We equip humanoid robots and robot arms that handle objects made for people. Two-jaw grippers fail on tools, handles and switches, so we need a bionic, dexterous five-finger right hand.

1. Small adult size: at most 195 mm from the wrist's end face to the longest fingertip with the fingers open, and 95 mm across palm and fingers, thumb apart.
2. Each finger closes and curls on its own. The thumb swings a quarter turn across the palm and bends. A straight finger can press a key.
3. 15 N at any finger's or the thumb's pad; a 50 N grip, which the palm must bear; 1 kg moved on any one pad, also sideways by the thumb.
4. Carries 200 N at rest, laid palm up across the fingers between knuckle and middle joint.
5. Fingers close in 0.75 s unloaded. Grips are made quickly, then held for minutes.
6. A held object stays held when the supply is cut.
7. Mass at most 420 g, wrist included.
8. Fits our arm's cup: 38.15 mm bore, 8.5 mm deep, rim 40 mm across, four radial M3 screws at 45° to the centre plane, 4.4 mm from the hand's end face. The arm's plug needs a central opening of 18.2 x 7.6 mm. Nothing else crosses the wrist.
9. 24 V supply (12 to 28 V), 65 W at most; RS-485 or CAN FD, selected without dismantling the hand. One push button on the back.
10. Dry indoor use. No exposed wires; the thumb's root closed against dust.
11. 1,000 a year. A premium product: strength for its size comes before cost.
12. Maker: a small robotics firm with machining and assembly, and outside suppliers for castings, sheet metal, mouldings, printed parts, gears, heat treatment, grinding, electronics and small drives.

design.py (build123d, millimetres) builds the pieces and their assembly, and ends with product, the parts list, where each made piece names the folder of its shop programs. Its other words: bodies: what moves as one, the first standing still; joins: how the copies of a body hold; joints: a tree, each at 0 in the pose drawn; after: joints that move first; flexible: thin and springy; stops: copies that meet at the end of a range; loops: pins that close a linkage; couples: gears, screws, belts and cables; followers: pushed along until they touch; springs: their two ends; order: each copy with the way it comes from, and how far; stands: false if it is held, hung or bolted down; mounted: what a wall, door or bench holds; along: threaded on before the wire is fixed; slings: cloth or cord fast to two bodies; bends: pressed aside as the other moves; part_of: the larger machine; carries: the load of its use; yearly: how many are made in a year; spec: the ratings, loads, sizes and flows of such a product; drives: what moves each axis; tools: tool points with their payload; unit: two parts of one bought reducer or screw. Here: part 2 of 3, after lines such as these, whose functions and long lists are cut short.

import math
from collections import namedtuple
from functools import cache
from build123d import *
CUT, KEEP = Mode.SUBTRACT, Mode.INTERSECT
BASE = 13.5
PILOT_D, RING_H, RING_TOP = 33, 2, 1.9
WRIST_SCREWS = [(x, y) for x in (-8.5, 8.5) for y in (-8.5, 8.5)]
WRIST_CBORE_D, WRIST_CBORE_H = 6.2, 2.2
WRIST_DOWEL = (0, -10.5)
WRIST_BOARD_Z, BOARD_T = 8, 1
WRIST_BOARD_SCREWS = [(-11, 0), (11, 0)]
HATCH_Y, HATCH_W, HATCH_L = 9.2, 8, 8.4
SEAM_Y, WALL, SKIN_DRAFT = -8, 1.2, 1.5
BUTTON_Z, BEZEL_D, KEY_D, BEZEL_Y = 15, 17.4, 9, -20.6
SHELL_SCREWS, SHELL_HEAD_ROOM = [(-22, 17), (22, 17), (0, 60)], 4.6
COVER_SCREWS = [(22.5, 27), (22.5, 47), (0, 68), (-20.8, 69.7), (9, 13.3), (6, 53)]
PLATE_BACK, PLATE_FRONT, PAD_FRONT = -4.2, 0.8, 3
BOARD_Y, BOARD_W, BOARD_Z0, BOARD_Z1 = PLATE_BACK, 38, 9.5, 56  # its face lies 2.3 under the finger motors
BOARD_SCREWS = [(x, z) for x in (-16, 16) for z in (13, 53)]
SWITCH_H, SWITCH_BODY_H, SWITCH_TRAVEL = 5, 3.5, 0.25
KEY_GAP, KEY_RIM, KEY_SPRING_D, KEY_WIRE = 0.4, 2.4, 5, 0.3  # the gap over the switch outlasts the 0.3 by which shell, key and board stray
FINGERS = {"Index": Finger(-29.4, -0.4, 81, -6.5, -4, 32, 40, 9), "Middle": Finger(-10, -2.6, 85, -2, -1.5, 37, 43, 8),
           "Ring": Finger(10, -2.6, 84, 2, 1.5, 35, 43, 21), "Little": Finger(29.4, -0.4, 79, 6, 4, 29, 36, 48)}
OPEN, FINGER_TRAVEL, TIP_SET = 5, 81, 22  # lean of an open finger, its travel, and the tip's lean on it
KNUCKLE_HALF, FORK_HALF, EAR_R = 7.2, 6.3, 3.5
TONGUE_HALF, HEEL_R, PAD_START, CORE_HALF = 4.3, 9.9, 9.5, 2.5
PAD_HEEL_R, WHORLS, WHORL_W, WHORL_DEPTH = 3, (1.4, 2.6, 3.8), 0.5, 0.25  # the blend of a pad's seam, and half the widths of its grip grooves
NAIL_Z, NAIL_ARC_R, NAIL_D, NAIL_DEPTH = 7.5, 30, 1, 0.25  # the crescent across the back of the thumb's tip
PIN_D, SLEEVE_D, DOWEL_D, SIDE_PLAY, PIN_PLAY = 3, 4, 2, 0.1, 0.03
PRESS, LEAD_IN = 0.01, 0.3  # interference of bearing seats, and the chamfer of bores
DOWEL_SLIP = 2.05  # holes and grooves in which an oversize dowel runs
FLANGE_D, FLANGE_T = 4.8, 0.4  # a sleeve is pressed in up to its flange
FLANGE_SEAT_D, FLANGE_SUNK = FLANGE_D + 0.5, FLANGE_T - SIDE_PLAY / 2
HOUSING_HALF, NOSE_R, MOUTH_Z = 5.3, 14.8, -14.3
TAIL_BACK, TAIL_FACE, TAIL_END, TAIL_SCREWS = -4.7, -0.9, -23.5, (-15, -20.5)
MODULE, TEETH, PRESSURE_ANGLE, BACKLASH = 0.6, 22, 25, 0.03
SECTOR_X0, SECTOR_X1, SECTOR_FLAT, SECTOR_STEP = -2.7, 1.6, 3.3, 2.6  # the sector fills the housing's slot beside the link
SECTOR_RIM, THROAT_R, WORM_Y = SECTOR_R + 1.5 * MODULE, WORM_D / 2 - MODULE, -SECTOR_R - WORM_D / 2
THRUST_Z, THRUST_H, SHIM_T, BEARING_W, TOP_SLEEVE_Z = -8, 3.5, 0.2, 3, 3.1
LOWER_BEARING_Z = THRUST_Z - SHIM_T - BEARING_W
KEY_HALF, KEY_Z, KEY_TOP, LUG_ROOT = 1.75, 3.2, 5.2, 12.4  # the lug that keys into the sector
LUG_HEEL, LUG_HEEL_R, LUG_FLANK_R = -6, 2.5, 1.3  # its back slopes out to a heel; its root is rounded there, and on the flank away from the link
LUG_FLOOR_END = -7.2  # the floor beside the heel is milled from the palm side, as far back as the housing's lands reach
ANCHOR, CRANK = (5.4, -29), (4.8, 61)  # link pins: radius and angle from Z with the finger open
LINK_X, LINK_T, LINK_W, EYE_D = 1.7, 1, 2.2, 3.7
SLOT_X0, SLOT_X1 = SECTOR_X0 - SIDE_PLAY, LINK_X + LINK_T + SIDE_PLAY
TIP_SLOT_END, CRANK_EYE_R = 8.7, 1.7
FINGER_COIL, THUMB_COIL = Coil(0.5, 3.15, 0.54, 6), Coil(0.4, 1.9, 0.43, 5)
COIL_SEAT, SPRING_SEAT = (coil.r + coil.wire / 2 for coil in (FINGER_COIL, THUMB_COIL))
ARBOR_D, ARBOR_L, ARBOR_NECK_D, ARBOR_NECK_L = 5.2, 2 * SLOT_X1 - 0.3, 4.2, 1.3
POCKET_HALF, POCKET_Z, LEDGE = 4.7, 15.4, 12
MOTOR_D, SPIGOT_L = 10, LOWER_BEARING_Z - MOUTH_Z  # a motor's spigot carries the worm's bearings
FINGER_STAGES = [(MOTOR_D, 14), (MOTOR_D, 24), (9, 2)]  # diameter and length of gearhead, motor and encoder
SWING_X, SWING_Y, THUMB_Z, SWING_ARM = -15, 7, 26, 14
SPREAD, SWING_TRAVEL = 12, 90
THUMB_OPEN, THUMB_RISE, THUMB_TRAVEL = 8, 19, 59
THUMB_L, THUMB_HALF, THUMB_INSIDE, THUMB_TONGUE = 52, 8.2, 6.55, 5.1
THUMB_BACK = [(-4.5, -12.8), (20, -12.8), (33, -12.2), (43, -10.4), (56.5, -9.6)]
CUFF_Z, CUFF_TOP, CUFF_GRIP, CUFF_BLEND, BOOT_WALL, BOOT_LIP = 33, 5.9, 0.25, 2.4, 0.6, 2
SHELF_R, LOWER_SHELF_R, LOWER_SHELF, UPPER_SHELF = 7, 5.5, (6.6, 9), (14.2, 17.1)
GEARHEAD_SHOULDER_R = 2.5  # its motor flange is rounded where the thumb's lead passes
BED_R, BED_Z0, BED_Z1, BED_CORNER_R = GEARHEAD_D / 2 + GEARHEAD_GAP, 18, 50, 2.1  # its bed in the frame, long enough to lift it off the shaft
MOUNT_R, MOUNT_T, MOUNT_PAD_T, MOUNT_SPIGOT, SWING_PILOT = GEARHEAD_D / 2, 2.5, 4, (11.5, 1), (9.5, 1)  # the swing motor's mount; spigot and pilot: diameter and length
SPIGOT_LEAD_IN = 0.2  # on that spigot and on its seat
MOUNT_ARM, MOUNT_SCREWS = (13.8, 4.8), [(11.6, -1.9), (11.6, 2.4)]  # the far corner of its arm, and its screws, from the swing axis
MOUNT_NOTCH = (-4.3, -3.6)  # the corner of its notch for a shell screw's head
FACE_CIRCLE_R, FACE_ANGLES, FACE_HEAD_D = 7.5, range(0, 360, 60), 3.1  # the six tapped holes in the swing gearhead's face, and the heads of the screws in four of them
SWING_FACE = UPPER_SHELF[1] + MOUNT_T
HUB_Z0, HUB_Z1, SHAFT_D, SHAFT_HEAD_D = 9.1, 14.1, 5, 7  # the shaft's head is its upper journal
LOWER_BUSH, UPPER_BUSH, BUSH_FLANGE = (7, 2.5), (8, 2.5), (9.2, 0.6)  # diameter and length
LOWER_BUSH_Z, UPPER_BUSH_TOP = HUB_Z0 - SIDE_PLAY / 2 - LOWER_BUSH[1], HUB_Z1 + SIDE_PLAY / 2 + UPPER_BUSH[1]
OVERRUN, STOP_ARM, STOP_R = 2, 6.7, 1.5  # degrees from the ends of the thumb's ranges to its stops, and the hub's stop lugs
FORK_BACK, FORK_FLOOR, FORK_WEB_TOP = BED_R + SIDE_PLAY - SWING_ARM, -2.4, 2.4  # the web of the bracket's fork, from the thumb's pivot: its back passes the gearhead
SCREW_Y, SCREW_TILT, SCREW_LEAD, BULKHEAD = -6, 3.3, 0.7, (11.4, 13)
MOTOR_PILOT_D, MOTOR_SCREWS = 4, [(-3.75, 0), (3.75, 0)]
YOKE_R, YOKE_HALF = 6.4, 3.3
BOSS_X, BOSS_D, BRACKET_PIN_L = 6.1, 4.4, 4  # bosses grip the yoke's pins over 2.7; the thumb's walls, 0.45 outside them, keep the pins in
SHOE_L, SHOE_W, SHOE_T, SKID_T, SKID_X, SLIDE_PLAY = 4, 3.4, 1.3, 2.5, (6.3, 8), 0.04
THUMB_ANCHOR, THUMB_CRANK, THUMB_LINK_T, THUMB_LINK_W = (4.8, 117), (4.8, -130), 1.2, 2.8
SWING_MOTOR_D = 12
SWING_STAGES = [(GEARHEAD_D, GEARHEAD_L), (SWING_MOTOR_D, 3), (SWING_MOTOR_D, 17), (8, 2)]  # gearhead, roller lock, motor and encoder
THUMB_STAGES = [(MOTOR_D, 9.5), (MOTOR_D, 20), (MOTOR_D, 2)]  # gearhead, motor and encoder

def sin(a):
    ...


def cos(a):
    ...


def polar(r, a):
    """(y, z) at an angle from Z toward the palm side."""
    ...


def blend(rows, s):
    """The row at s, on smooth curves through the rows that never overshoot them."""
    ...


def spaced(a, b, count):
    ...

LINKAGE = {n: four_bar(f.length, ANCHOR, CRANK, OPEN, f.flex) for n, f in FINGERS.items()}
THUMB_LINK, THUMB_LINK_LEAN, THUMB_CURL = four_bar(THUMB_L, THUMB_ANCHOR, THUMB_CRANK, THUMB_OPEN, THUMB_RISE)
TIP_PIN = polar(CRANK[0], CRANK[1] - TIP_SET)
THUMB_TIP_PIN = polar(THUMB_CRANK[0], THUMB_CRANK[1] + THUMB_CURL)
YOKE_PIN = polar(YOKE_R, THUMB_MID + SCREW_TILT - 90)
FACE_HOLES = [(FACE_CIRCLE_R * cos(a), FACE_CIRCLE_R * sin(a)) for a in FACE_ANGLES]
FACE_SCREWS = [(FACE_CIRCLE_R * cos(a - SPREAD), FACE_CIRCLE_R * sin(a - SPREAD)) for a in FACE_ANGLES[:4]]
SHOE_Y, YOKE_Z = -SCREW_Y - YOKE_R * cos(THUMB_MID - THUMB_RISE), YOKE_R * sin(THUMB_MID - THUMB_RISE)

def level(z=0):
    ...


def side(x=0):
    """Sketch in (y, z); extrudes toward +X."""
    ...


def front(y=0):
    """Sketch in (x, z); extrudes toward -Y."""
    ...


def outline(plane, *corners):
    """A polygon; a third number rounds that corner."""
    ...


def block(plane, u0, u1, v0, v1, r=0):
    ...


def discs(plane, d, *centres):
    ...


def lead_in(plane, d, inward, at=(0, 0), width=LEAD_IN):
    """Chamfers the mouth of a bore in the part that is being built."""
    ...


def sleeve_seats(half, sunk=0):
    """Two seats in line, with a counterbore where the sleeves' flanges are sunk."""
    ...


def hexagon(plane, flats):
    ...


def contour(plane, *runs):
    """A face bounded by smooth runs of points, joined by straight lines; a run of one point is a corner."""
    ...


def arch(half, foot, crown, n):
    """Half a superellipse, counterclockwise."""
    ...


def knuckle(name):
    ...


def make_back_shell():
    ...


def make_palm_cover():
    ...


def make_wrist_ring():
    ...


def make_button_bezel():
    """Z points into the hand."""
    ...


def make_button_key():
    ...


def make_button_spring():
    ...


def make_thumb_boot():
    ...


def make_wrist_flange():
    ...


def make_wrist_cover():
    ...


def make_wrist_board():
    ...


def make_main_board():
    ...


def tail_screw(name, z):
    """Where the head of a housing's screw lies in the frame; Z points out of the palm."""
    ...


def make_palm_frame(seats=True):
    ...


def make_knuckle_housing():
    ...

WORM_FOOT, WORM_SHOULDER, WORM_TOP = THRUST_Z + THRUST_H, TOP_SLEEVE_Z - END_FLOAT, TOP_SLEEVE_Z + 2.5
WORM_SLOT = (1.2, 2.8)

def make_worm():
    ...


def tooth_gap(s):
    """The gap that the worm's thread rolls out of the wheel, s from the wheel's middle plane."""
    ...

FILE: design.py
def sector_outline(plane):
    """What stays of the wheel: X points to the worm with the finger upright, and the keyway to -Y."""
    return outline(plane, (8, -SECTOR_STEP), (4.4, -SECTOR_STEP), (4.4, -KEY_TOP, 2.5), (KEY_HALF, -KEY_TOP), (KEY_HALF, 0.1 - KEY_Z), (-KEY_HALF, 0.1 - KEY_Z), (-KEY_HALF, -KEY_TOP),
                   (-SECTOR_FLAT, -KEY_TOP, 1.4), (-SECTOR_FLAT, 8), (8, 8))


def make_worm_sector():
    """A throated wheel of hard-drawn bronze, which beds in on the worm. The rated torque is 260 N on 1.5 teeth: 600 MPa of contact, and 150 MPa at the root."""
    with BuildPart() as gap:
        loft([tooth_gap(s) for s in spaced(SECTOR_X0 - 0.05, SECTOR_X1 + 0.05, 9)])
    with BuildPart() as sector:
        with BuildSketch(front()):
            add(block(level(), 0, SECTOR_RIM, SECTOR_X0, SECTOR_X1))
            with Locations((-WORM_Y, 0)):
                Circle(THROAT_R, mode=CUT)
        revolve(axis=Axis.Z)
        with PolarLocations(0, TEETH, 180 / TEETH):
            add(gap.part, mode=CUT)
        extrude(sector_outline(level()), 3, both=True, mode=KEEP)
        Hole(PIN_D / 2)
    return sector.part


def segment_back(length, z):
    return blend([(-4.5, -15.7), (4, -15.3), (length / 2 + 1, -12.9), (length - 5, -10.1), (length + 4.5, -9)], z)[0]


def make_first_segment(length):
    inside, fork = HOUSING_HALF + SIDE_PLAY, TONGUE_HALF + SIDE_PLAY
    widths = [(-4.5, KNUCKLE_HALF), (6, KNUCKLE_HALF), (length - 6, FORK_HALF), (length + 4.5, FORK_HALF)]
    mid_axis = Axis((0, 0, length), (1, 0, 0))
    with BuildPart() as heel_room:
        revolve(outline(level(length), (-fork, 0), (-fork, HEEL_R + 0.4, 2.1), (fork, HEEL_R + 0.4, 2.1), (fork, 0)), mid_axis)
    with BuildPart() as nose_room:
        section = outline(front(), (-inside, 0), (-inside, NOSE_R + 0.25, 4.4), (inside, NOSE_R + 0.25, 4.4), (inside, 0))
        revolve(section, Axis.X, 90)
        extrude(section, -5)
        split(bisect_by=level(LUG_ROOT), keep=Keep.BOTTOM)
        extrude(block(front(5), -inside, inside, 0, LUG_ROOT, LUG_FLANK_R), 5 - LUG_FLOOR_END)
    with BuildPart() as lug:
        key, neck = KEY_HALF - 0.01, KEY_TOP + 0.4
        extrude(outline(side(), (key - 0.3, KEY_Z), (key, KEY_Z + 0.3), (key, neck), (EAR_R, 8), (EAR_R, 14), (-8, 14), (-8, LUG_ROOT), (LUG_HEEL, LUG_ROOT, LUG_HEEL_R), (-3.2, 8),
                        (-key, neck), (-key, KEY_Z + 0.3), (0.3 - key, KEY_Z)), 4, both=True)
        extrude(outline(front(), (SECTOR_X1, 0), (SECTOR_X1, 14), (-3, 14), (-3, LUG_ROOT), (-SECTOR_X1, LUG_ROOT, LUG_FLANK_R), (-SECTOR_X1, 0)), 9, both=True, mode=KEEP)
    with BuildPart() as segment:
        sections = []
        for z in spaced(-4.5, length + 4.5, 13):
            half, back = blend(widths, z)[0], segment_back(length, z)
            sections.append(contour(level(z), arch(half, back + 5.8, back, 3), arch(half, 2.1, 5, 3)))
        loft(sections)
        extrude(outline(side(), (EAR_R, -EAR_R, 3.4), (-4.6, -EAR_R, 4), (-6.7, 1.4, 2.5), (-14.3, 4.3, 4), (-17, 4.4), (-17, length - 5.8), (-6.5, length + EAR_R, 5.5), (EAR_R, length + EAR_R, 3.4)), 8, both=True, mode=KEEP)
        add(nose_room.part, mode=CUT)
        extrude(block(level(), -inside, inside, -17, 5), -5, mode=CUT)
        add(heel_room.part, mode=CUT)
        extrude(block(front(5), -fork, fork, length - 4.8, length + 9, 2.5), 20, mode=CUT)
        # inside: pocket, spring ledge, link channel and drive lug
        floor = segment_back(length, length - LEDGE) + 2.2
        if length - LEDGE - POCKET_Z > 4.4:
            extrude(block(front(5), -POCKET_HALF, POCKET_HALF, POCKET_Z, length - LEDGE, 1.6), 5 - round(floor, 1), mode=CUT)
        extrude(block(front(5), -POCKET_HALF, POCKET_HALF, POCKET_Z, length - 7, 1.6), 5 + COIL_SEAT, mode=CUT)
        extrude(block(front(5), -fork, fork, length - LEDGE, length + 5), 5 + COIL_SEAT, mode=CUT)
        extrude(block(front(5), SECTOR_X1, POCKET_HALF, 8, POCKET_Z + 6, 1.52), 5 + COIL_SEAT, mode=CUT)
        add(lug.part)
        extrude(discs(side(), PIN_D, (0, 0), (0, length)), 8, both=True, mode=CUT)
    return segment.part


def make_segment_cover(length):
    with BuildPart() as cover:
        extrude(outline(front(EAR_R), (-6.4, 6.5, 2), (6.4, 6.5, 2), (5.8, length - 9.8, 2), (-5.8, length - 9.8, 2)), -WALL)
        fillet(cover.edges().group_by(Axis.Y)[-1], 0.8)
        with BuildSketch(front(EAR_R)):  # a lip that finds the pocket
            add(block(level(), 0.1 - POCKET_HALF, POCKET_HALF - 0.1, POCKET_Z + 0.1, length, 1.6))
            add(block(level(), 1.1 - POCKET_HALF, POCKET_HALF - 1.1, POCKET_Z + 1.1, length, 0.6), mode=CUT)
            add(block(level(), -6, 6, length - 10.4, length + 1), mode=CUT)
        extrude(amount=0.8)
    return cover.part


def sculpted(rows, back_n, palm_n):
    """Sections at even steps along the outline of rows of z, half width, back, widest line and palm side."""
    run = [0]
    for a, b in zip(rows, rows[1:]):
        run.append(run[-1] + math.hypot(b[0] - a[0], max(abs(v - u) for u, v in zip(a[1:], b[1:]))))
    table = [(s, *row) for s, row in zip(run, rows)]
    return [contour(level(z), arch(half, mid, back, back_n), arch(half, mid, palm, palm_n)) for z, half, back, mid, palm in (blend(table, s) for s in spaced(0, run[-1], 30))]


def tip_rows(length):
    bump = 0.4 * length
    return [(-9.8, 5.5, -1.2, 2.2, 4.9), (-9.3, 5.6, -3.4, 1.4, 4.9), (-8, 5.7, -5.8, 0.3, 4.9), (-5, 5.8, -8.5, -1.2, 4.9), (0, 5.9, -HEEL_R, -2, 4.9), (5, 5.9, -10.3, -2.6, 4.9), (10, 5.7, -10.5, -3.2, 3.3),
            (bump, 5.8, -10.4, -3.4, 2.9), (length - 15, 6.1, -8.2, -2.2, 3.8), (length - 7, 6.1, -5.4, -0.8, 4), (length - 3.5, 5.4, -4, -0.4, 3.2),
            (length - 1.2, 3.6, -2.6, -0.3, 1.9), (length - 0.3, 1.9, -1.5, -0.3, 0.9), (length, 0.6, -0.7, -0.3, 0.1)]


@cache
def tip_body(length):
    with BuildPart() as body:
        loft(sculpted(tip_rows(length), 2.8, 2.8))
    return body.part


def pad_room(length):
    """The side view of the pad: all that lies under the metal back."""
    rows = tip_rows(length)
    seam = [(blend(rows, z)[1] + 2.2 - 0.9 * (z / length) ** 4, z) for z in spaced(PAD_START, length - 3.5, 7)]
    room = contour(side(-8), seam, [(-1.3, length + 1)], [(8, length + 1)], [(8, PAD_START + 0.3)])
    return room.fillet_2d(PAD_HEEL_R, room.vertices().sort_by_distance((-8, *seam[0]))[:1])


def pad_core(length):
    return outline(side(), (0.4, PAD_START - 1), (0.6, length - 7.5, 2), (-3.7, length - 5), (-7.2, length - 15), (-9.3, 0.4 * length), (-9.3, PAD_START - 1))


def make_fingertip(length):
    y, z = TIP_PIN
    with BuildPart() as slot:  # room for link and spring
        extrude(outline(side(), (7, -12), (2, -12), (-COIL_SEAT, -3.2), (-COIL_SEAT, 10), (7, 10)), SLOT_X1, both=True)
        extrude(block(front(8), -SLOT_X1, SLOT_X1, -14, TIP_SLOT_END, 1.6), 12, mode=KEEP)
    with BuildPart() as tip:
        add(tip_body(length))
        extrude(outline(side(), (0, -2), (y + CRANK_EYE_R, -2), (y + CRANK_EYE_R, z + 0.7, 2), (2, TIP_SLOT_END), (0, TIP_SLOT_END)), TONGUE_HALF, both=True)  # square cheeks round the crank pin
        extrude(pad_room(length), 16, dir=(1, 0, 0), mode=CUT)
        extrude(pad_core(length), CORE_HALF, both=True)
        for way in (1, -1):
            extrude(outline(side(way * TONGUE_HALF), (-13, -12), (-13, -2.5), (-6.6, 1.9, 5), (6, 7.4), (6, -12)), way * 3, mode=CUT)
        extrude(outline(side(), (1, -12), (3.2, -1, 3), (y + 2.6, z + 0.6), (8, z + 0.6), (8, -12)), 7, both=True, mode=CUT)
        for way in (1, -1):
            extrude(outline(front(), (way * 1.2, -10), (way * 3.6, -9.1, 2.5), (way * 4.35, -4), (way * 5, -4), (way * 5, -10)), 12, both=True, mode=CUT)
        add(slot.part, mode=CUT)
        sleeve_seats(TONGUE_HALF, FLANGE_SUNK)
        extrude(discs(side(), DOWEL_D, TIP_PIN), 7, both=True, mode=CUT)
    return tip.part


def whorls(body, z):
    """Oval grip grooves round the point of a pad that lies z from its pin."""
    with BuildPart() as grooves:
        with BuildSketch(front(0.5)):
            with Locations((0, z)):
                for r in WHORLS[::-1]:
                    Ellipse(r, 1.4 * r)
                    Ellipse(r - WHORL_W, 1.4 * r - WHORL_W, mode=CUT)
        extrude(amount=-9)
        add(Pos(0, -WHORL_DEPTH, 0) * body, mode=CUT)
    return grooves.part


def make_finger_pad(length):
    with BuildPart() as pad:
        add(tip_body(length))
        extrude(pad_room(length), 16, dir=(1, 0, 0), mode=KEEP)
        extrude(pad_core(length), CORE_HALF, both=True, mode=CUT)
        add(whorls(tip_body(length), length - 9), mode=CUT)
    return pad.part


def spring_sizes(name):
    """A torsion spring's coil, the angle that it is wound through as it sits, and its two legs."""
    if name == "Thumb":
        return THUMB_COIL, 360 * THUMB_COIL.turns + 90, 7.2, 4
    return FINGER_COIL, 360 * FINGER_COIL.turns + round(TIP_SET + LINKAGE[name][2]), LEDGE - 0.3, 5.4


def spring_ends(name):
    coil, wound, first, second = spring_sizes(name)
    return (coil.r, -first, 0), (coil.r * cos(wound) - second * sin(wound), coil.r * sin(wound) + second * cos(wound), coil.pitch * wound / 360)


def make_torsion_spring(name):
    coil, wound, *_ = spring_sizes(name)
    start, end = spring_ends(name)
    with BuildPart() as spring:
        with BuildLine() as path:
            turns = Helix(coil.pitch, coil.pitch * wound / 360, coil.r)
            leg = Line(start, turns @ 0)
            Line(turns @ 1, end)
        sweep(discs(Plane(leg @ 0, z_dir=leg % 0), coil.wire), path.wire())
    return spring.part


def make_spring_arbor():
    """It fills the tip's slot, so that only its neck can lie beside the link."""
    with BuildPart() as arbor:
        extrude(discs(level(), ARBOR_D), ARBOR_L - ARBOR_NECK_L)
        extrude(discs(level(), ARBOR_NECK_D), ARBOR_L)
        chamfer(arbor.edges().group_by(Axis.Z)[-1], LEAD_IN)
        Hole(PIN_D / 2 + 0.05)
    return arbor.part


def link_outline(length, width):
    with BuildSketch() as sketch:
        Rectangle(length, width, align=(Align.MIN, Align.CENTER))
        add(discs(level(), EYE_D, (0, 0), (length, 0)))
        fillet([v for v in sketch.vertices() if abs(abs(v.Y) - width / 2) < 1e-4], 1.5)
    return sketch.sketch


def make_link(length, thickness=LINK_T, width=LINK_W):
    """Pinned at both ends, it drives its tip both ways."""
    with BuildPart() as link:
        extrude(link_outline(length, width), thickness)
        extrude(discs(level(), DOWEL_SLIP, (0, 0), (length, 0)), thickness, mode=CUT)
    return link.part


def make_thumb_link():
    return make_link(THUMB_LINK, THUMB_LINK_T, THUMB_LINK_W)


PIN_THREAD, PIN_DRILLED = 3.7, 4.4  # depths from each end
SLEEVE_PRESS, SLEEVE_PLAY = 0.03, 0.02
Sleeve = namedtuple("Sleeve", "shaft d length flange_d flange_t")
SLEEVES = {"Tip": Sleeve(PIN_D, SLEEVE_D, 1.5, FLANGE_D, FLANGE_T), "Knuckle": Sleeve(PIN_D, SLEEVE_D, 2.5, FLANGE_D, FLANGE_T),
           "Thumb": Sleeve(PIN_D, SLEEVE_D, 3, FLANGE_D, THUMB_INSIDE - SIDE_PLAY / 2 - THUMB_TONGUE),
           "Upper swing": Sleeve(SHAFT_HEAD_D, *UPPER_BUSH, *BUSH_FLANGE), "Lower swing": Sleeve(SHAFT_D, *LOWER_BUSH, 0, 0)}


def make_sleeve(name):
    s = SLEEVES[name]
    with BuildPart() as sleeve:
        extrude(discs(level(), s.d + SLEEVE_PRESS), s.length)
        chamfer(sleeve.edges().sort_by(Axis.Z)[0], 0.15)
        if s.flange_t:
            extrude(discs(level(s.length), s.flange_d), -s.flange_t)
        Hole((s.shaft + SLEEVE_PLAY) / 2)
    return sleeve.part


def make_hinge_pin(half):
    """As long as its fork is wide, so that the screws seat on the pin and leave the fork unsqueezed; solid between its sleeves."""
    r, end = (PIN_D - PIN_PLAY) / 2, half
    with BuildPart() as pin:
        revolve(outline(front(), (0, 0), (r, 0), (r, end - 0.15), (r - 0.15, end), (1, end), (1, end - PIN_THREAD), (0.8, end - PIN_THREAD), (0.8, end - PIN_DRILLED), (0, end - PIN_DRILLED - 0.3)), Axis.Z)
        mirror(about=Plane.XY)
    return pin.part


# Thumb
CROSS_PIN_Z = (HUB_Z0 + HUB_Z1) / 2
SHAFT_Z0, SHAFT_NECK, SHAFT_Z1 = LOWER_BUSH_Z, HUB_Z1 + SIDE_PLAY, SWING_FACE - 0.2
SHAFT_PLAY, SWING_FLATS = 0.01, 2.5
SHAFT_SLOT = (SWING_FLATS + 0.05, 2.8)  # width and depth: it takes the widest of the gearhead's flats, 2.48 +-0.05
SLOT_SEAT = SWING_FLATS / 2 - 0.01  # from the axis to the flank on which the set screw clamps those flats
SET_SCREW_D, SET_SCREW_L, SET_SCREW_Z = 2, 2, SHAFT_Z1 - 1.7
KEY_GROOVE_X, KEY_GROOVE_W, KEY_GROOVE_H = 1.5, 2.6, 1.3  # its key reaches it through this groove under the mount
PILOT_BORE = SHAFT_HEAD_D + 0.5  # the gearhead's pilot is a ring round the shaft's head


def make_swing_shaft():
    with BuildPart() as shaft:
        extrude(discs(level(SHAFT_Z0), SHAFT_D - SHAFT_PLAY), SHAFT_NECK - SHAFT_Z0)
        extrude(discs(level(SHAFT_NECK), SHAFT_HEAD_D - PIN_PLAY), SHAFT_Z1 - SHAFT_NECK)
        chamfer([shaft.edges().sort_by(Axis.Z)[k] for k in (0, -1)], LEAD_IN)
        extrude(block(level(SHAFT_Z1), -4, 4, -SLOT_SEAT, SHAFT_SLOT[0] - SLOT_SEAT), -SHAFT_SLOT[1], mode=CUT)
        extrude(discs(front(), SET_SCREW_D, (0, SET_SCREW_Z)), -SHAFT_HEAD_D, mode=CUT)
        extrude(discs(front(), DOWEL_D, (0, CROSS_PIN_Z)), SHAFT_D, both=True, mode=CUT)
    return shaft.part

def make_swing_mount():
    """It is screwed to the gearhead's face on the bench. Its spigot centres it in the frame's shelf, and its arm takes the torque."""
    (end, edge), flat, (spigot, deep) = MOUNT_ARM, PLATE_FRONT + SIDE_PLAY - SWING_Y, MOUNT_SPIGOT
    with BuildPart() as mount:
        with BuildSketch() as plate:
            Circle(MOUNT_R)
            split(bisect_by=front(flat), keep=Keep.BOTTOM)
            add(outline(level(), (0, flat), (end, flat, 1), (end, edge, 1), (0, edge)))
            fillet(plate.vertices().group_by(Axis.Y)[-1].sort_by(Axis.X)[0], 2.1)
            add(block(level(), -2 * MOUNT_R, MOUNT_NOTCH[0], -2 * MOUNT_R, MOUNT_NOTCH[1], 2.1), mode=CUT)
        extrude(amount=MOUNT_PAD_T)
        extrude(block(level(MOUNT_T), -BED_R, BED_R, -BED_R, BED_R), MOUNT_PAD_T, mode=CUT)
        r, bore = (spigot - PIN_PLAY) / 2, SWING_PILOT[0] / 2
        revolve(outline(front(), (bore, 0), (r, 0), (r, SPIGOT_LEAD_IN - deep), (r - SPIGOT_LEAD_IN, -deep), (bore, -deep)), Axis.Z)
        extrude(discs(level(), SWING_PILOT[0]), MOUNT_T, mode=CUT)
        lead_in(level(MOUNT_T), SWING_PILOT[0], -1)
        extrude(block(level(KEY_GROOVE_H), KEY_GROOVE_X - KEY_GROOVE_W / 2, KEY_GROOVE_X + KEY_GROOVE_W / 2, 0, BED_R), -KEY_GROOVE_H - deep, mode=CUT)
        extrude(discs(level(), FACE_HEAD_D + 1.1, *FACE_SCREWS), -deep, mode=CUT)
        with Locations(*[Pos(*at) * Rot(180, 0, 0) for at in FACE_SCREWS]):
            CounterSinkHole(0.85, FACE_HEAD_D / 2, counter_sink_angle=90)
        extrude(discs(level(), 2, *MOUNT_SCREWS), MOUNT_PAD_T, mode=CUT)
    return mount.part


def stop_lugs(plane):
    """The bracket's hub, with two lugs that meet the frame's plate just beyond the ends of the swing."""
    lean = math.degrees(math.acos((SWING_Y - PLATE_FRONT - STOP_R) / STOP_ARM))
    with BuildSketch(plane) as hub:
        Circle(THUMB_TONGUE)
        Rectangle(2 * THUMB_TONGUE, 7, align=(Align.CENTER, Align.MIN))
        plain = hub.vertices()
        for a in (lean - SPREAD + OVERRUN, -lean - SPREAD - SWING_TRAVEL - OVERRUN):
            with Locations((STOP_ARM / 2 * cos(a), STOP_ARM / 2 * sin(a))):
                SlotCenterToCenter(STOP_ARM, 2 * STOP_R, rotation=a)
        fillet([v for v in hub.vertices() if abs(math.hypot(v.X, min(v.Y, 0)) - THUMB_TONGUE) < 1e-4 and min(v.distance_to(p) for p in plain) > 0.1], 1.55)
    return hub.sketch


def make_swing_bracket():
    """Its origin is the thumb's base pivot, and Y lies along the swing axis."""
    low, high, hub = HUB_Z0 - THUMB_Z, HUB_Z1 - THUMB_Z, (0, -SWING_ARM)
    (ay, az), (py, pz) = polar(*THUMB_ANCHOR), YOKE_PIN
    shut = THUMB_OPEN + THUMB_TRAVEL + OVERRUN
    lug = [(y * cos(shut) + z * sin(shut), z * cos(shut) - y * sin(shut), 0.8) for y, z in ((SPRING_SEAT + 3.2, 3.3), (SPRING_SEAT, 3.3), (SPRING_SEAT, 7), (SPRING_SEAT + 3.2, 7))]
    with BuildPart() as bracket:
        extrude(outline(side(), (low + 0.3, -SWING_ARM), (low + 0.3, -5.5, 3), (py - 2.3, 1.2, 4), (py - 2.3, pz + 2.3, 2.2), (py + 1.5, pz + 2.3, 2), (3.2, 3.2, 3), (lug[2][0] + 0.3, lug[2][1] + 0.4, 1.5), (lug[3][0] + 0.5, lug[3][1] - 0.1, 1.5), (ay + 1.2, az - 2.5, 2),
                        (FORK_WEB_TOP + 1.2, az - 2.5, 1), (FORK_WEB_TOP + 0.2, FORK_BACK, 2.1), (UPPER_SHELF[1] - 0.3 - THUMB_Z, FORK_BACK, 2.1), (high - 0.3, SHELF_R + 0.3 - SWING_ARM, 2.1), (high - 0.3, -SWING_ARM)), THUMB_TONGUE, both=True)
        extrude(Pos(0, 0, -SWING_ARM) * stop_lugs(front(high - 0.3)), high - low - 0.6)
        for y, way, d in ((high - 0.3, -1, 8.6), (low + 0.3, 1, 6.8)):  # bosses, chamfered to slide in between the bushes
            extrude(discs(front(y), d, hub), way * 0.3, taper=45)
        extrude(discs(front(high), SHAFT_D, hub), high - low, mode=CUT)
        lead_in(front(high), SHAFT_D, 1, hub)
        extrude(outline(side(-THUMB_HALF), *lug), THUMB_HALF)  # the lug that the thumb's flank meets when it shuts
        extrude(discs(side(), BOSS_D, YOKE_PIN), BOSS_X, both=True)
        extrude(block(front(10), -YOKE_HALF - SIDE_PLAY, YOKE_HALF + SIDE_PLAY, FORK_FLOOR, 12, 2.1), 30, mode=CUT)
        extrude(block(front(10), -YOKE_HALF - SIDE_PLAY, YOKE_HALF + SIDE_PLAY, -8, 0), 10 - FORK_WEB_TOP, mode=CUT)
        sleeve_seats(THUMB_TONGUE)
        extrude(discs(side(), DOWEL_D, YOKE_PIN, (CROSS_PIN_Z - THUMB_Z, -SWING_ARM)), 8, both=True, mode=CUT)
        extrude(discs(side(), DOWEL_D, (ay, az)), 6, mode=CUT)
    return bracket.part


NUT_D, NUT_Z, NUT_L, YOKE_END, SKID_END, SCREW_BORE = 5, 2.3, 4, -3.2, -0.5, 3.2
NUT_PRESS = 0.03  # in a seat reamed to H7: the nut closes the thumb against its shoulder, and opens it through this fit
NUT_DRILL, NUT_RUN_OUT, NUT_PILOT = 4.85, 0.5, (4.8, 0.6)  # the seat as drilled, what the reamer leaves of that, and the diameter and length of the nut's end in it


def make_yoke():
    """A crosshead: its grooves push the shoes, and its skids run in the thumb body's slots and keep side force off the screw."""
    top = NUT_Z + NUT_L
    with BuildPart() as yoke:
        extrude(block(front(-YOKE_HALF), -YOKE_HALF, YOKE_HALF, YOKE_END, top), -2 * YOKE_HALF)
        extrude(block(front(-YOKE_HALF), -SKID_X[1], SKID_X[1], SKID_END, top, 0.5), -SKID_T)
        for way in (1, -1):
            extrude(block(front(), way * YOKE_HALF, way * SKID_X[0], YOKE_END, 3.9, 1.02), 4, mode=CUT)
            extrude(block(side(way * YOKE_HALF), -4, 4, -(SHOE_W + SLIDE_PLAY) / 2, (SHOE_W + SLIDE_PLAY) / 2), -way * SHOE_T, mode=CUT)
        extrude(discs(level(top), NUT_DRILL), -NUT_L, mode=CUT)
        extrude(discs(level(top), NUT_D), NUT_RUN_OUT - NUT_L, mode=CUT)
        lead_in(level(top), NUT_D, -1)
        Hole(SCREW_BORE / 2)
    return yoke.part


def make_lead_nut():
    with BuildPart() as nut:
        extrude(discs(level(NUT_L), NUT_D + NUT_PRESS), NUT_PILOT[1] - NUT_L)
        chamfer(nut.edges().filter_by(GeomType.CIRCLE), 0.1)
        extrude(discs(level(), NUT_PILOT[0]), NUT_PILOT[1])
        Hole(1.5)
    return nut.part


def make_yoke_shoe(thickness=SHOE_T):
    """It turns on a pin of the bracket, at 55 MPa under the peak force, and slides flat in the yoke's groove, at 27 MPa."""
    with BuildPart() as shoe:
        extrude(block(level(), -SHOE_W / 2, SHOE_W / 2, -SHOE_L / 2, SHOE_L / 2, 0.2), thickness)
        Hole(DOWEL_SLIP / 2)
    return shoe.part


GUIDE_END = 11
SCREW_AXIS = Rot(-SCREW_TILT, 0, 0) * Pos(0, SCREW_Y, 0)


def make_thumb_body():
    """Z is the motor's axis."""
    end, inside, thumb = THUMB_L + 0.5, THUMB_INSIDE, SCREW_AXIS.inverse()
    with BuildSketch(side()) as flank:
        add(outline(level(), (SPRING_SEAT, 0), (-2.4, -2.8), (-11, -2.8), (-14, 0.2), (-14, end), (SPRING_SEAT, end)))
        with Locations((0, 0), (0, THUMB_L)):
            Circle(EAR_R)
    with BuildPart() as channel:
        extrude(outline(level(-8), (-inside, 14), (-inside, -5.3, 2.2), (inside, -5.3, 2.2), (inside, 14)), 70)
        extrude(block(level(BULKHEAD[0]), -8, 8, -6, 5.4), BULKHEAD[1] - BULKHEAD[0], mode=CUT)
        extrude(discs(level(BULKHEAD[0]), MOTOR_PILOT_D), BULKHEAD[1] - BULKHEAD[0])
        extrude(discs(level(BULKHEAD[0]), 1.8, *MOTOR_SCREWS), BULKHEAD[1] - BULKHEAD[0])
    with BuildPart() as body:
        sections = []
        for z in spaced(THUMB_BACK[0][0], THUMB_BACK[-1][0], 14):
            back = blend(THUMB_BACK, z)[0]
            sections.append(thumb * contour(level(z), arch(THUMB_HALF, back + 6.3, back, 2.8), [(THUMB_HALF, 5)], [(-THUMB_HALF, 5)]))
        loft(sections)
        extrude(thumb * flank.sketch, 9, both=True, mode=KEEP)
        add(channel.part, mode=CUT)
        extrude(block(front(), -3.5, 3.5, 42, 60, 2.1), 9, mode=CUT)
        extrude(block(side(), -YOKE_HALF - SLIDE_PLAY / 2, SKID_T - YOKE_HALF + SLIDE_PLAY / 2, -9, GUIDE_END, 1), 9, both=True, mode=CUT)  # the yoke's guide
        extrude(thumb * discs(side(), PIN_D, (0, 0), (0, THUMB_L)), 9, both=True, mode=CUT)
    return body.part


THUMB_COVER_TOP = [(CUFF_Z - 3, CUFF_TOP), (CUFF_Z + CUFF_BLEND, CUFF_TOP), (CUFF_Z + CUFF_BLEND + 1.3, 6.6), (41, 7.3), (44, 6.1), (46, 4.2)]


def make_thumb_cover():
    z0, z1 = THUMB_COVER_TOP[0][0], THUMB_COVER_TOP[-1][0]
    top = lambda z: blend(THUMB_COVER_TOP, z)[0]
    with BuildPart() as cover:
        loft([contour(level(z), arch(THUMB_HALF, SPRING_SEAT, top(z), 2.6)) for z in spaced(z0, z1, 13)])
        loft([contour(level(z), arch(THUMB_INSIDE - SIDE_PLAY, SPRING_SEAT - 1, top(max(z, z0)) - 1.4, 3)) for z in spaced(z0 - 1, z1 - 2, 11)], mode=CUT)
        for way in (1, -1):  # locating tabs
            extrude(block(front(SPRING_SEAT + 3), way * (THUMB_INSIDE - 1.2), way * (THUMB_INSIDE - SIDE_PLAY), 38, 43), 4.2)
    return cover.part


THUMB_TIP_ROWS = [(-7, 8, -9.8, -2, 5), (-2, 8, -9.8, -2, 6.2), (1, 8, -9.2, -1.6, 7.2), (5, 7.9, -7.8, -1, 7.7), (11, 7.3, -5.5, -0.6, 6.8), (16, 5.6, -3.7, -0.6, 4.4),
                  (18.6, 3.4, -2.7, -0.7, 1.8), (19.5, 1.7, -1.9, -0.8, 0.4), (19.8, 0.6, -1.2, -0.8, -0.4)]
NAIL_Y = blend(THUMB_TIP_ROWS, NAIL_Z)[1] + NAIL_DEPTH + NAIL_ARC_R


@cache
def thumb_tip_body():
    with BuildPart() as body:
        loft(sculpted(THUMB_TIP_ROWS, 2.8, 2.6))
    return body.part


def thumb_pad_room():  # its heel is short, to clear the cover as the tip curls
    return outline(side(), (-1.4, 21), (-3.9, 6.2, 1.6), (3, 5.4, 4), (5, 1, 3), (4.9, -1.5), (10, -1.5), (10, 21))


def thumb_pad_core():
    return outline(side(), (4, 2), (3.6, 9, 4), (-0.5, 15, 1.5), (-3.1, 15), (-4.6, 6), (-4.6, 4.5))


def make_thumb_tip():
    y, z = THUMB_TIP_PIN
    with BuildPart() as tip:
        add(thumb_tip_body())
        extrude(thumb_pad_room(), 9, both=True, mode=CUT)
        extrude(outline(side(), (-12, -8), (-12, 3.2), (-2, 1.3), (12, -1), (12, -8)), 9, both=True, mode=CUT)
        for way in (1, -1):
            extrude(discs(side(way * THUMB_TONGUE), 2 * EAR_R + 0.5), way * 4, mode=CUT)
        extrude(thumb_pad_core(), 3.5, both=True)
        extrude(outline(side(), (3.3, 1), (3.3, -3.3, 3.2), (y - 2.2, z - 2.2, 2), (-7, 2.6)), THUMB_TONGUE, both=True)
        extrude(outline(side(), (-5.9, 3), (-5.9, -4.8, 1), (-9.2, -4.8, 1.5), (-8.3, 3)), 1.7, both=True)
        extrude(block(level(SPRING_SEAT), -1.6, 1.6, -5.6, 3.7, 1.55), -9, mode=CUT)  # room for the spring
        revolve(discs(side(), NAIL_D, (NAIL_Y - NAIL_ARC_R - NAIL_D / 2, NAIL_Z)), Axis((0, NAIL_Y, 0), (0, 0, 1)), mode=CUT)
        sleeve_seats(THUMB_TONGUE)
        extrude(discs(side(), DOWEL_D, (y, z)), 7, both=True, mode=CUT)
    return tip.part


def make_thumb_pad():
    with BuildPart() as pad:
        add(thumb_tip_body())
        extrude(thumb_pad_room(), 9, both=True, mode=KEEP)
        extrude(thumb_pad_core(), 3.5, both=True, mode=CUT)
        add(whorls(thumb_tip_body(), 11), mode=CUT)
    return pad.part


LEAD_D, LEAD_LIFT, CLIP_WALL, CLIP_HALF = 2.15, 1.25, 0.8, 1.5


def make_lead_clip(d):
    """The thumb's wires are laid into its eye through the slit; it is then sprung over a motor's can, which shuts the slit, and bonded there."""
    eye = (0, d / 2 + LEAD_LIFT)
    with BuildPart() as clip:
        with BuildSketch() as section:
            Circle(d / 2 + CLIP_WALL)
            add(discs(level(), LEAD_D + 2 * CLIP_WALL, eye))
            Circle(d / 2 + 0.03, mode=CUT)
            add([discs(level(), LEAD_D, eye), block(level(), -0.4, 0.4, 0, eye[1]), outline(level(), (0, 0), (d, -d / 2), (0, -d), (-d, -d / 2))], mode=CUT)
            fillet(section.vertices().sort_by(Axis.Y)[:4], 0.3)
        extrude(amount=CLIP_HALF, both=True)
    return clip.part


# Bought parts
FACE_THREAD = 3.4  # depth of a gearhead's tapped holes


def make_motor_case(stages, nose, shaft, spigot=0, screws=(), nose_bore=0, shoulder_r=0):
    """Gearhead, coreless motor and encoder as one unit. stages, nose: diameter and length; the nose is a thread, or a pilot between tapped holes."""
    with BuildPart() as case:
        z = 0
        for d, length in stages:
            extrude(discs(level(z), d), -length)
            if shoulder_r and not z:
                fillet(case.edges().group_by(Axis.Z)[0], shoulder_r)
            else:
                chamfer(case.edges().group_by(Axis.Z)[0], 0.2)
            z -= length
        extrude(discs(level(), nose[0]), nose[1])
        if nose_bore:
            extrude(discs(level(), nose_bore), nose[1], mode=CUT)
        if spigot:
            extrude(discs(level(), 7.9), spigot)
            extrude(discs(level(2), 6.8), spigot, mode=CUT)
        if screws:
            extrude(discs(level(), 1.6, *screws), -FACE_THREAD, mode=CUT)
        extrude(discs(level(-2), shaft + PIN_PLAY), 6, mode=CUT)
    return case.part


def make_motor_output(d, flats, shoulder, end):
    with BuildPart() as shaft:
        extrude(discs(level(-2), d), end + 2)
        for way in (1, -1):
            extrude(block(level(shoulder), -d, d, way * (flats / 2 - 0.01), way * d), end, mode=CUT)
    return shaft.part


def make_lead_screw():
    with BuildPart() as screw:
        extrude(discs(level(-2), 3), 16.5)
        chamfer(screw.edges().group_by(Axis.Z)[-1], 0.3)
    return screw.part


def make_ring(bore, outside, width, edge=0.1):
    with BuildPart() as ring:
        extrude(discs(level(), outside), width)
        chamfer(ring.edges().filter_by(GeomType.CIRCLE), edge)
        Hole(bore / 2)
    return ring.part


SPRING_PIN_D = 2  # nominal diameter: that of the drilled hole
SPRING_PIN_L = 10  # length
SPRING_PIN_WALL = 0.4  # wall thickness
SPRING_PIN_CHAMFER = 0.45  # length of the tapered ends
SPRING_PIN_SLOT = 0.24  # slot width, fitted


def make_spring_pin_pin():
    with BuildPart() as pin:
        with Locations((0, 0, -SPRING_PIN_L / 2)):
            Cylinder(SPRING_PIN_D / 2, SPRING_PIN_L)
            chamfer(pin.edges().filter_by(GeomType.CIRCLE), SPRING_PIN_CHAMFER, 0.5 * SPRING_PIN_WALL)
            Cylinder(SPRING_PIN_D / 2 - SPRING_PIN_WALL, SPRING_PIN_L, mode=Mode.SUBTRACT)
        with Locations((0, -SPRING_PIN_D / 2, -SPRING_PIN_L / 2)):
            Box(SPRING_PIN_SLOT, SPRING_PIN_D, SPRING_PIN_L, mode=Mode.SUBTRACT)
    return pin.part


def make_dowel(length):
    with BuildPart() as dowel:
        extrude(discs(level(), DOWEL_D + 1.5 * PRESS), length)
        chamfer(dowel.edges().filter_by(GeomType.CIRCLE), 0.2)
    return dowel.part


def make_screw(d, length, head, key, point=None):
    """head: its outline from the shank outward and over the top."""
    top, (tip_r, tip_l) = head[-1][1], point or (0.38 * d, 0.12 * d)
    with BuildPart() as screw:
        revolve(outline(front(), (0, -length), (tip_r, -length), (d / 2, tip_l - length), *head, (0, top)), Axis.Z)
        extrude(hexagon(level(top), key), -0.55 * key, mode=CUT)
    return screw.part


def make_switch_body():
    with BuildPart() as body:
        extrude(block(level(), -3, 3, -3, 3), SWITCH_BODY_H)
        for y in (-2.25, 2.25):
            extrude(block(level(), -4.5, 4.5, y - 0.35, y + 0.35), 0.3)
        extrude(discs(level(SWITCH_BODY_H), 3.7), -0.8 - SWITCH_TRAVEL, mode=CUT)
    return body.part


def make_switch_button():
    with BuildPart() as button:
        extrude(discs(level(SWITCH_H), 3.5), SWITCH_BODY_H - 0.8 - SWITCH_H)
    return button.part


# Places
PALM = Pos(0, 0, BASE)
SWING = Pos(SWING_X, SWING_Y, 0) * Rot(0, 0, -SPREAD)
SWING_MOUNT = Pos(SWING_X, SWING_Y, UPPER_SHELF[1])
BRACKET = SWING * Pos(-SWING_ARM, 0, THUMB_Z) * Rot(0, 0, -90) * Rot(90, 0, 0)
THUMB = BRACKET * Rot(-THUMB_RISE, 0, 0)
THUMB_JOINT = THUMB * Pos(0, 0, THUMB_L)
SCREW = THUMB * SCREW_AXIS
BUTTON = Pos(0, BEZEL_Y, BUTTON_Z) * Rot(-90, 0, 0)
MAIN_BOARD = Pos(0, BOARD_Y, 0) * Rot(90, 0, 0)
THUMB_CLIP, PALM_CLIP = SCREW * Pos(0, 0, 20), SWING * Pos(0, 0, 50) * Rot(0, 0, 90 - SWING_TRAVEL / 2)
FLIP = Rot(180, 0, 0)
FINGER_SPRING = Plane((1.25, 0, 0), x_dir=(0, -1, 0), z_dir=(-1, 0, 0)).location
THUMB_SPRING = Plane((-1.1, 0, 0), x_dir=(0, 1, 0), z_dir=(1, 0, 0)).location


def segment(name):
    return knuckle(name) * Rot(-FINGERS[name].flex, 0, 0)


def mid_joint(name):
    return segment(name) * Pos(0, 0, FINGERS[name].length)


def fingertip(name):
    return mid_joint(name) * Rot(-TIP_SET - LINKAGE[name][2], 0, 0)


def on_worm(name, z=0):
    return knuckle(name) * Pos(0, WORM_Y, z) * Rot(0, 0, 90 - TEETH * FINGERS[name].flex)


def across(x, at=(0, 0), way=1):
    """On a pin's axis, with Z along it."""
    return Pos(way * x, *at) * Rot(0, 90 * way, 0)


def link_place(x, anchor, lean):
    return Plane((x, *polar(*anchor)), x_dir=(0, *polar(1, lean)), z_dir=(1, 0, 0)).location


if __name__ == "__main__":
    housing, worm, sector = make_knuckle_housing(), make_worm(), make_worm_sector()
    finger_motor, finger_output = make_motor_case(FINGER_STAGES, (9, 2.2), 3, SPIGOT_L), make_motor_output(2.9, WORM_SLOT[0], SPIGOT_L - 0.2, SPIGOT_L + 2.6)
    long_tip, long_pad = make_fingertip(FINGERS["Middle"].tip), make_finger_pad(FINGERS["Middle"].tip)
    knuckle_pin, mid_pin, thumb_pin = make_hinge_pin(KNUCKLE_HALF), make_hinge_pin(FORK_HALF), make_hinge_pin(THUMB_HALF)
    lower_inner, lower_outer = make_ring(3, 4.7, BEARING_W), make_ring(4.8, 8, BEARING_W)
    shaft_washer, housing_washer, shim = make_ring(3, 7.8, THRUST_H - 1.1), make_ring(3.2, 8, 1.1), make_ring(6, 7.9, SHIM_T, 0.02)
    short_sleeve, knuckle_sleeve, thumb_sleeve, upper_bush, lower_bush = (make_sleeve(name) for name in SLEEVES)
    arbor, shoe = make_spring_arbor(), make_yoke_shoe()
    motor_screw = make_screw(1.6, 4, [(0.8, 0), (1.5, 0), (1.5, 1.6, 0.15)], 1.5)
    face_screw = make_screw(1.6, 5, [(0.8, 0.8 - FACE_HEAD_D / 2), (FACE_HEAD_D / 2, 0)], 0.9)
    mount_screw = make_screw(2, 6, [(1, 0), (1.9, 0), (1.9, 2, 0.2)], 1.5)
    set_screw = make_screw(SET_SCREW_D, SET_SCREW_L, [(SET_SCREW_D / 2, 0)], 0.9)
    bracket_pin, dowel_35, dowel_4, dowel_6, dowel_8 = (make_dowel(length) for length in (BRACKET_PIN_L, 3.5, 4, 6, 8))
    pivot_screw = make_screw(2, 3, [(1, 0), (2, 0), (2, 0.25), (1.6, 0.7, 0.6), (0.9, 0.9)], 1.3)
    housing_screw = make_screw(2, 8, [(1, -1.24), (2.24, 0)], 1.3)
    pan_screw = make_screw(2, 5, [(1, 0), (2, 0), (2, 1.6, 0.9)], 1.5)
    shell_screw = make_screw(2.2, 13, [(1.1, 0), (2.1, 0), (2.1, 1.8, 0.8)], 1.5, (0.2, 1.76))
    wrist_screw = make_screw(3, 18, [(1.5, 0), (2.85, 0), (2.85, 0.25), (2.3, 1.25, 1.5), (1.2, 1.65)], 2)
    assembly = Compound(children=[
        PALM * make_palm_frame(),  # Palm frame-1
        make_wrist_flange(),  # Wrist flange-1
        PALM * make_wrist_ring(),  # Wrist ring-1
        Pos(0, HATCH_Y, 0) * make_wrist_cover(),  # Wrist cover-1
        Pos(0, 0, WRIST_BOARD_Z) * make_wrist_board(),  # Wrist board-1
        Pos(*WRIST_DOWEL, BASE + RING_H - 3) * dowel_6,  # Wrist dowel-1
        *[Pos(x, y, WRIST_CBORE_H) * FLIP * wrist_screw for x, y in WRIST_SCREWS],  # Wrist screw
        *[Pos(x, y, WRIST_BOARD_Z + BOARD_T) * pan_screw for x, y in WRIST_BOARD_SCREWS],  # Pan screw
        *[PALM * MAIN_BOARD * Pos(x, z, BOARD_T) * pan_screw for x, z in BOARD_SCREWS],  # Pan screw
        *[PALM * Pos(x, PLATE_FRONT + WALL, z) * Rot(-90, 0, 0) * pan_screw for x, z in COVER_SCREWS],  # Pan screw
        *[PALM * Pos(x, PLATE_FRONT, z) * Rot(-90, 0, 0) * shell_screw for x, z in SHELL_SCREWS],  # Shell screw
        PALM * MAIN_BOARD * make_main_board(),  # Main board-1
        PALM * MAIN_BOARD * Pos(0, BUTTON_Z, BOARD_T) * make_switch_body(),  # Switch body-1
        PALM * MAIN_BOARD * Pos(0, BUTTON_Z, BOARD_T) * make_switch_button(),  # Switch button-1
        PALM * make_back_shell(),  # Back shell-1
        PALM * make_palm_cover(),  # Palm cover-1
        PALM * BUTTON * make_button_bezel(),  # Button bezel-1
        PALM * BUTTON * make_button_key(),  # Button key-1
        PALM * BUTTON * Pos(0, 0, KEY_RIM) * make_button_spring(),  # Button spring-1
        PALM * THUMB * make_thumb_boot(),  # Thumb boot-1
        *[PALM * knuckle(n) * housing for n in FINGERS],  # Knuckle housing
        *[PALM * tail_screw(n, z) * housing_screw for n in FINGERS for z in TAIL_SCREWS],  # Housing screw
        *[PALM * on_worm(n, MOUTH_Z) * finger_motor for n in FINGERS],  # Finger motor
        *[PALM * on_worm(n, MOUTH_Z) * finger_output for n in FINGERS],  # Finger motor shaft
        *[PALM * on_worm(n) * worm for n in FINGERS],  # Worm
        *[PALM * on_worm(n, LOWER_BEARING_Z) * lower_inner for n in FINGERS],  # Lower bearing inner
        *[PALM * on_worm(n, LOWER_BEARING_Z) * lower_outer for n in FINGERS],  # Lower bearing outer
        *[PALM * on_worm(n, THRUST_Z - SHIM_T) * shim for n in FINGERS],  # Worm shim
        *[PALM * on_worm(n, WORM_FOOT) * FLIP * shaft_washer for n in FINGERS],  # Thrust bearing inner
        *[PALM * on_worm(n, THRUST_Z) * housing_washer for n in FINGERS],  # Thrust bearing outer
        *[PALM * segment(n) * Plane((0, 0, 0), x_dir=(0, -1, 0), z_dir=(1, 0, 0)).location * sector for n in FINGERS],  # Worm sector
        PALM * segment("Index") * make_first_segment(FINGERS["Index"].length),  # Index segment-1
        PALM * segment("Middle") * make_first_segment(FINGERS["Middle"].length),  # Middle segment-1
        PALM * segment("Ring") * make_first_segment(FINGERS["Ring"].length),  # Ring segment-1
        PALM * segment("Little") * make_first_segment(FINGERS["Little"].length),  # Little segment-1
        PALM * segment("Index") * make_segment_cover(FINGERS["Index"].length),  # Index cover-1
        PALM * segment("Middle") * make_segment_cover(FINGERS["Middle"].length),  # Middle cover-1
        PALM * segment("Ring") * make_segment_cover(FINGERS["Ring"].length),  # Ring cover-1
        PALM * segment("Little") * make_segment_cover(FINGERS["Little"].length),  # Little cover-1
        PALM * knuckle("Index") * link_place(LINK_X, ANCHOR, LINKAGE["Index"][1]) * make_link(LINKAGE["Index"][0]),  # Index link-1
        PALM * knuckle("Middle") * link_place(LINK_X, ANCHOR, LINKAGE["Middle"][1]) * make_link(LINKAGE["Middle"][0]),  # Middle link-1
        PALM * knuckle("Ring") * link_place(LINK_X, ANCHOR, LINKAGE["Ring"][1]) * make_link(LINKAGE["Ring"][0]),  # Ring link-1
        PALM * knuckle("Little") * link_place(LINK_X, ANCHOR, LINKAGE["Little"][1]) * make_link(LINKAGE["Little"][0]),  # Little link-1
        PALM * mid_joint("Index") * FINGER_SPRING * make_torsion_spring("Index"),  # Index spring-1
        PALM * mid_joint("Middle") * FINGER_SPRING * make_torsion_spring("Middle"),  # Middle spring-1
        PALM * mid_joint("Ring") * FINGER_SPRING * make_torsion_spring("Ring"),  # Ring spring-1
        PALM * mid_joint("Little") * FINGER_SPRING * make_torsion_spring("Little"),  # Little spring-1
        PALM * fingertip("Index") * make_fingertip(FINGERS["Index"].tip),  # Index tip-1
        *[PALM * fingertip(n) * long_tip for n in ("Middle", "Ring")],  # Long tip
        PALM * fingertip("Little") * make_fingertip(FINGERS["Little"].tip),  # Little tip-1
        PALM * fingertip("Index") * make_finger_pad(FINGERS["Index"].tip),  # Index pad-1
        *[PALM * fingertip(n) * long_pad for n in ("Middle", "Ring")],  # Long pad
        PALM * fingertip("Little") * make_finger_pad(FINGERS["Little"].tip),  # Little pad-1
        *[PALM * knuckle(n) * across(0) * knuckle_pin for n in FINGERS],  # Knuckle pin
        *[PALM * mid_joint(n) * across(0) * mid_pin for n in FINGERS],  # Mid pin
        *[PALM * at * across(half, way=way) * pivot_screw for n in FINGERS for at, half in ((knuckle(n), KNUCKLE_HALF), (mid_joint(n), FORK_HALF)) for way in (1, -1)],  # Pivot screw
        *[PALM * at * across(THUMB_HALF, way=way) * pivot_screw for at in (THUMB, THUMB_JOINT) for way in (1, -1)],  # Pivot screw
        *[PALM * knuckle(n) * across(HOUSING_HALF + SIDE_PLAY / 2 - SLEEVES["Knuckle"].length, way=way) * knuckle_sleeve for n in FINGERS for way in (1, -1)],  # Knuckle sleeve
        *[PALM * on_worm(n, WORM_TOP) * FLIP * knuckle_sleeve for n in FINGERS],  # Knuckle sleeve
        *[PALM * mid_joint(n) * across(-ARBOR_L / 2) * arbor for n in FINGERS],  # Spring arbor
        *[PALM * fingertip(n) * across(TONGUE_HALF + SIDE_PLAY / 2 - SLEEVES["Tip"].length, way=way) * short_sleeve for n in FINGERS for way in (1, -1)],  # Tip sleeve
        *[PALM * knuckle(n) * across(LINK_X, polar(*ANCHOR)) * dowel_35 for n in FINGERS],  # Anchor pin
        *[PALM * fingertip(n) * across(TONGUE_HALF - 8, TIP_PIN) * dowel_8 for n in FINGERS],  # Crank pin
        PALM * SWING_MOUNT * make_swing_mount(),  # Swing mount-1
        *[PALM * SWING_MOUNT * Pos(*at) * FLIP * face_screw for at in FACE_SCREWS],  # Face screw
        *[PALM * Pos(SWING_X + x, SWING_Y + y, UPPER_SHELF[0]) * FLIP * mount_screw for x, y in MOUNT_SCREWS],  # Mount screw

        PALM * SWING * Pos(0, 0, SWING_FACE) * FLIP * make_motor_case(SWING_STAGES, (SWING_PILOT[0] - 0.02, SWING_PILOT[1]), 4, screws=FACE_HOLES, nose_bore=PILOT_BORE, shoulder_r=GEARHEAD_SHOULDER_R),  # Swing motor-1
        PALM * SWING * Pos(0, 0, SWING_FACE) * FLIP * make_motor_output(4, SWING_FLATS, 0, SHAFT_SLOT[1]),  # Swing motor shaft-1
        PALM * SWING * make_swing_shaft(),  # Swing shaft-1
        PALM * SWING * Pos(0, SLOT_SEAT + SET_SCREW_L, SET_SCREW_Z) * Rot(-90, 0, 0) * set_screw,  # Set screw-1
        PALM * SWING * Pos(0, 0, LOWER_BUSH_Z) * lower_bush,  # Lower swing sleeve-1
        PALM * SWING * Pos(0, 0, UPPER_BUSH_TOP - UPPER_BUSH[1]) * upper_bush,  # Upper swing sleeve-1
        PALM * BRACKET * across(SPRING_PIN_L / 2, (CROSS_PIN_Z - THUMB_Z, -SWING_ARM)) * Rot(0, 0, 90) * make_spring_pin_pin(),  # Cross pin-1
        PALM * BRACKET * make_swing_bracket(),  # Swing bracket-1
        *[PALM * BRACKET * across(BOSS_X - BRACKET_PIN_L, YOKE_PIN, way) * bracket_pin for way in (1, -1)],  # Bracket pin
        PALM * BRACKET * across(THUMB_TONGUE + SIDE_PLAY + THUMB_LINK_T - BRACKET_PIN_L, polar(*THUMB_ANCHOR)) * bracket_pin,  # Bracket pin-3
        *[PALM * at * across(THUMB_INSIDE - SIDE_PLAY / 2 - SLEEVES["Thumb"].length, way=way) * thumb_sleeve for at in (THUMB, THUMB_JOINT) for way in (1, -1)],  # Thumb sleeve
        *[PALM * at * across(0) * thumb_pin for at in (THUMB, THUMB_JOINT)],  # Thumb pin
        PALM * SCREW * make_thumb_body(),  # Thumb body-1
        PALM * THUMB * make_thumb_cover(),  # Thumb cover-1
        PALM * SCREW * Pos(0, 0, BULKHEAD[1]) * FLIP * make_motor_case(THUMB_STAGES, (MOTOR_PILOT_D - 0.02, 1.5), 3, screws=MOTOR_SCREWS),  # Thumb motor-1
        *[PALM * SCREW * Pos(*at, BULKHEAD[0]) * FLIP * motor_screw for at in MOTOR_SCREWS],  # Motor screw
        PALM * SCREW * Pos(0, 0, BULKHEAD[1]) * FLIP * make_lead_screw(),  # Lead screw-1
        PALM * SCREW * Pos(0, 0, YOKE_Z + NUT_Z) * make_lead_nut(),  # Lead nut-1
        PALM * SCREW * Pos(0, 0, YOKE_Z) * make_yoke(),  # Yoke-1
        *[PALM * SCREW * across(YOKE_HALF + SIDE_PLAY / 2 - SHOE_T, (SHOE_Y, YOKE_Z), way) * shoe for way in (1, -1)],  # Yoke shoe
        PALM * THUMB_CLIP * make_lead_clip(MOTOR_D),  # Thumb lead clip-1
        PALM * PALM_CLIP * make_lead_clip(SWING_MOTOR_D),  # Palm lead clip-1
        PALM * BRACKET * link_place(THUMB_TONGUE + SIDE_PLAY, THUMB_ANCHOR, THUMB_LINK_LEAN) * make_thumb_link(),  # Thumb link-1
        PALM * THUMB_JOINT * THUMB_SPRING * make_torsion_spring("Thumb"),  # Thumb spring-1
        PALM * THUMB_JOINT * make_thumb_tip(),  # Thumb tip-1
        PALM * THUMB_JOINT * make_thumb_pad(),  # Thumb pad-1
        PALM * THUMB_JOINT * across(THUMB_TONGUE + SIDE_PLAY + THUMB_LINK_T - 4, THUMB_TIP_PIN) * dowel_4,  # Thumb crank pin-1
    ])


def point(place, *p):
    return [round(v, 4) for v in (PALM * place * Pos(*p or (0, 0, 0))).position]


def way(place, *v):
    return [round(c, 6) for c in (place * Pos(*v)).position - place.position]


def hinge(name, on, moves, place, at=(0, 0, 0), axis=(-1, 0, 0), **more):
    return {"name": name, "type": "hinge", "on": on, "moves": moves, "at": point(place, *at), "axis": way(place, *axis), **more}


def put(copies, place, v, travel):
    return {"put": copies.split(", "), "from": way(place, *v), "travel": travel}


def made(names, material, finish, **more):
    return {n: {"folder": n.lower().replace(" ", "_"), "material": material, "finish": finish, **more} for n in names.split(", ")}


def each(kind, names=FINGERS):
    return ", ".join(f"{n} {kind}" for n in names)


def thread(d, pitch, z0, z1, male=True):
    return [{"male": male, "d": d, "pitch": pitch, "from": [0, 0, z0], "to": [0, 0, z1]}]


def face_threads(places):
    return [{"male": False, "d": 1.6, "pitch": 0.35, "from": [*at, 0], "to": [*at, -FACE_THREAD]} for at in places]


def bearing(name, size, inner, outer):
    return {f"{name} bearing {ring}": {"bought": size, "material": "steel", "finish": "steel", "grams": grams} for ring, grams in (("inner", inner), ("outer", outer))}


X, Y, Z, LEFT, BACK, DOWN, HERE = (1, 0, 0), (0, 1, 0), (0, 0, 1), (-1, 0, 0), (0, -1, 0), (0, 0, -1), Location()
ANODISED, SHELL_PAINT, DARK, RUBBER = "#7d868f aluminium", "#3f474f paint", "#3a4149 plastic", "#4c555e rubber"
# Torques are for the 0.3 s in which a grip is made; every axis then holds without current. Peaks are at the controller's current limits, speeds are without load.
# Finger: 15 N on the longest open pad, whose lever with the tip's curl is 104 mm, asks 1.7 N m with spring and pin friction.
#   0.2 N m at 1 A x 22 x 0.44 (steel on greased bronze, friction 0.1) = 1.9 N m, and 1.75 at friction 0.12.
#   Winding, bridge, fuse and shunt have 9.2 ohm when 40 K warm, so 1 A takes 9.2 of the rail's 15 V. A grip warms the winding by 5 K.
#   The worm's 5.2 degrees hold it down to friction 0.085, and with the gearbox's back-driving torque down to 0.065.
# Thumb bend: 240 N at 0.75 A on a lever of 5.6 to 6.4 = 1.3 N m; the pinch asks 1.1. The two-start screw's 4.6 degrees hold it.
# Thumb swing: 1 kg across the open pad, 77 mm out, asks 0.75 N m. The roller lock holds that, and the 1.15 N m of a finger's 15 N, whenever the motor does not drive.
FINGER_DRIVE = "coreless gear motor 10 x 24, 15 V 30500 rpm, 6.3 ohm, 0.4 A continuous, planetary gearbox 64:1, 0.2 N m at 1 A, back-driving torque 0.02 N m or more, magnetic encoder"
SWING_DRIVE = ("coreless gear motor 12 x 17, 15 V 15600 rpm, 30 ohm, high-torque planetary gearbox 19 mm 625:1, 0.8 N m at 0.23 A, "
               "its four hardened steel stages good for 0.9 N m continuous and 1.8 N m at rest, "
               "roller lock at its input as a brake that holds 1.5 N m without current, magnetic encoder")
THUMB_DRIVE = ("coreless gear motor 10 x 20, 15 V 28000 rpm, 10 ohm, 0.35 A continuous, gearbox 21:1, encoder, thrust bearing, "
               "self-locking lead screw 3 x 0.7 with two starts and bronze nut ground to 5.03, 240 N at 0.75 A")
SHOES = [(1, YOKE_HALF - SHOE_T / 2), (2, SHOE_T / 2 - YOKE_HALF)]
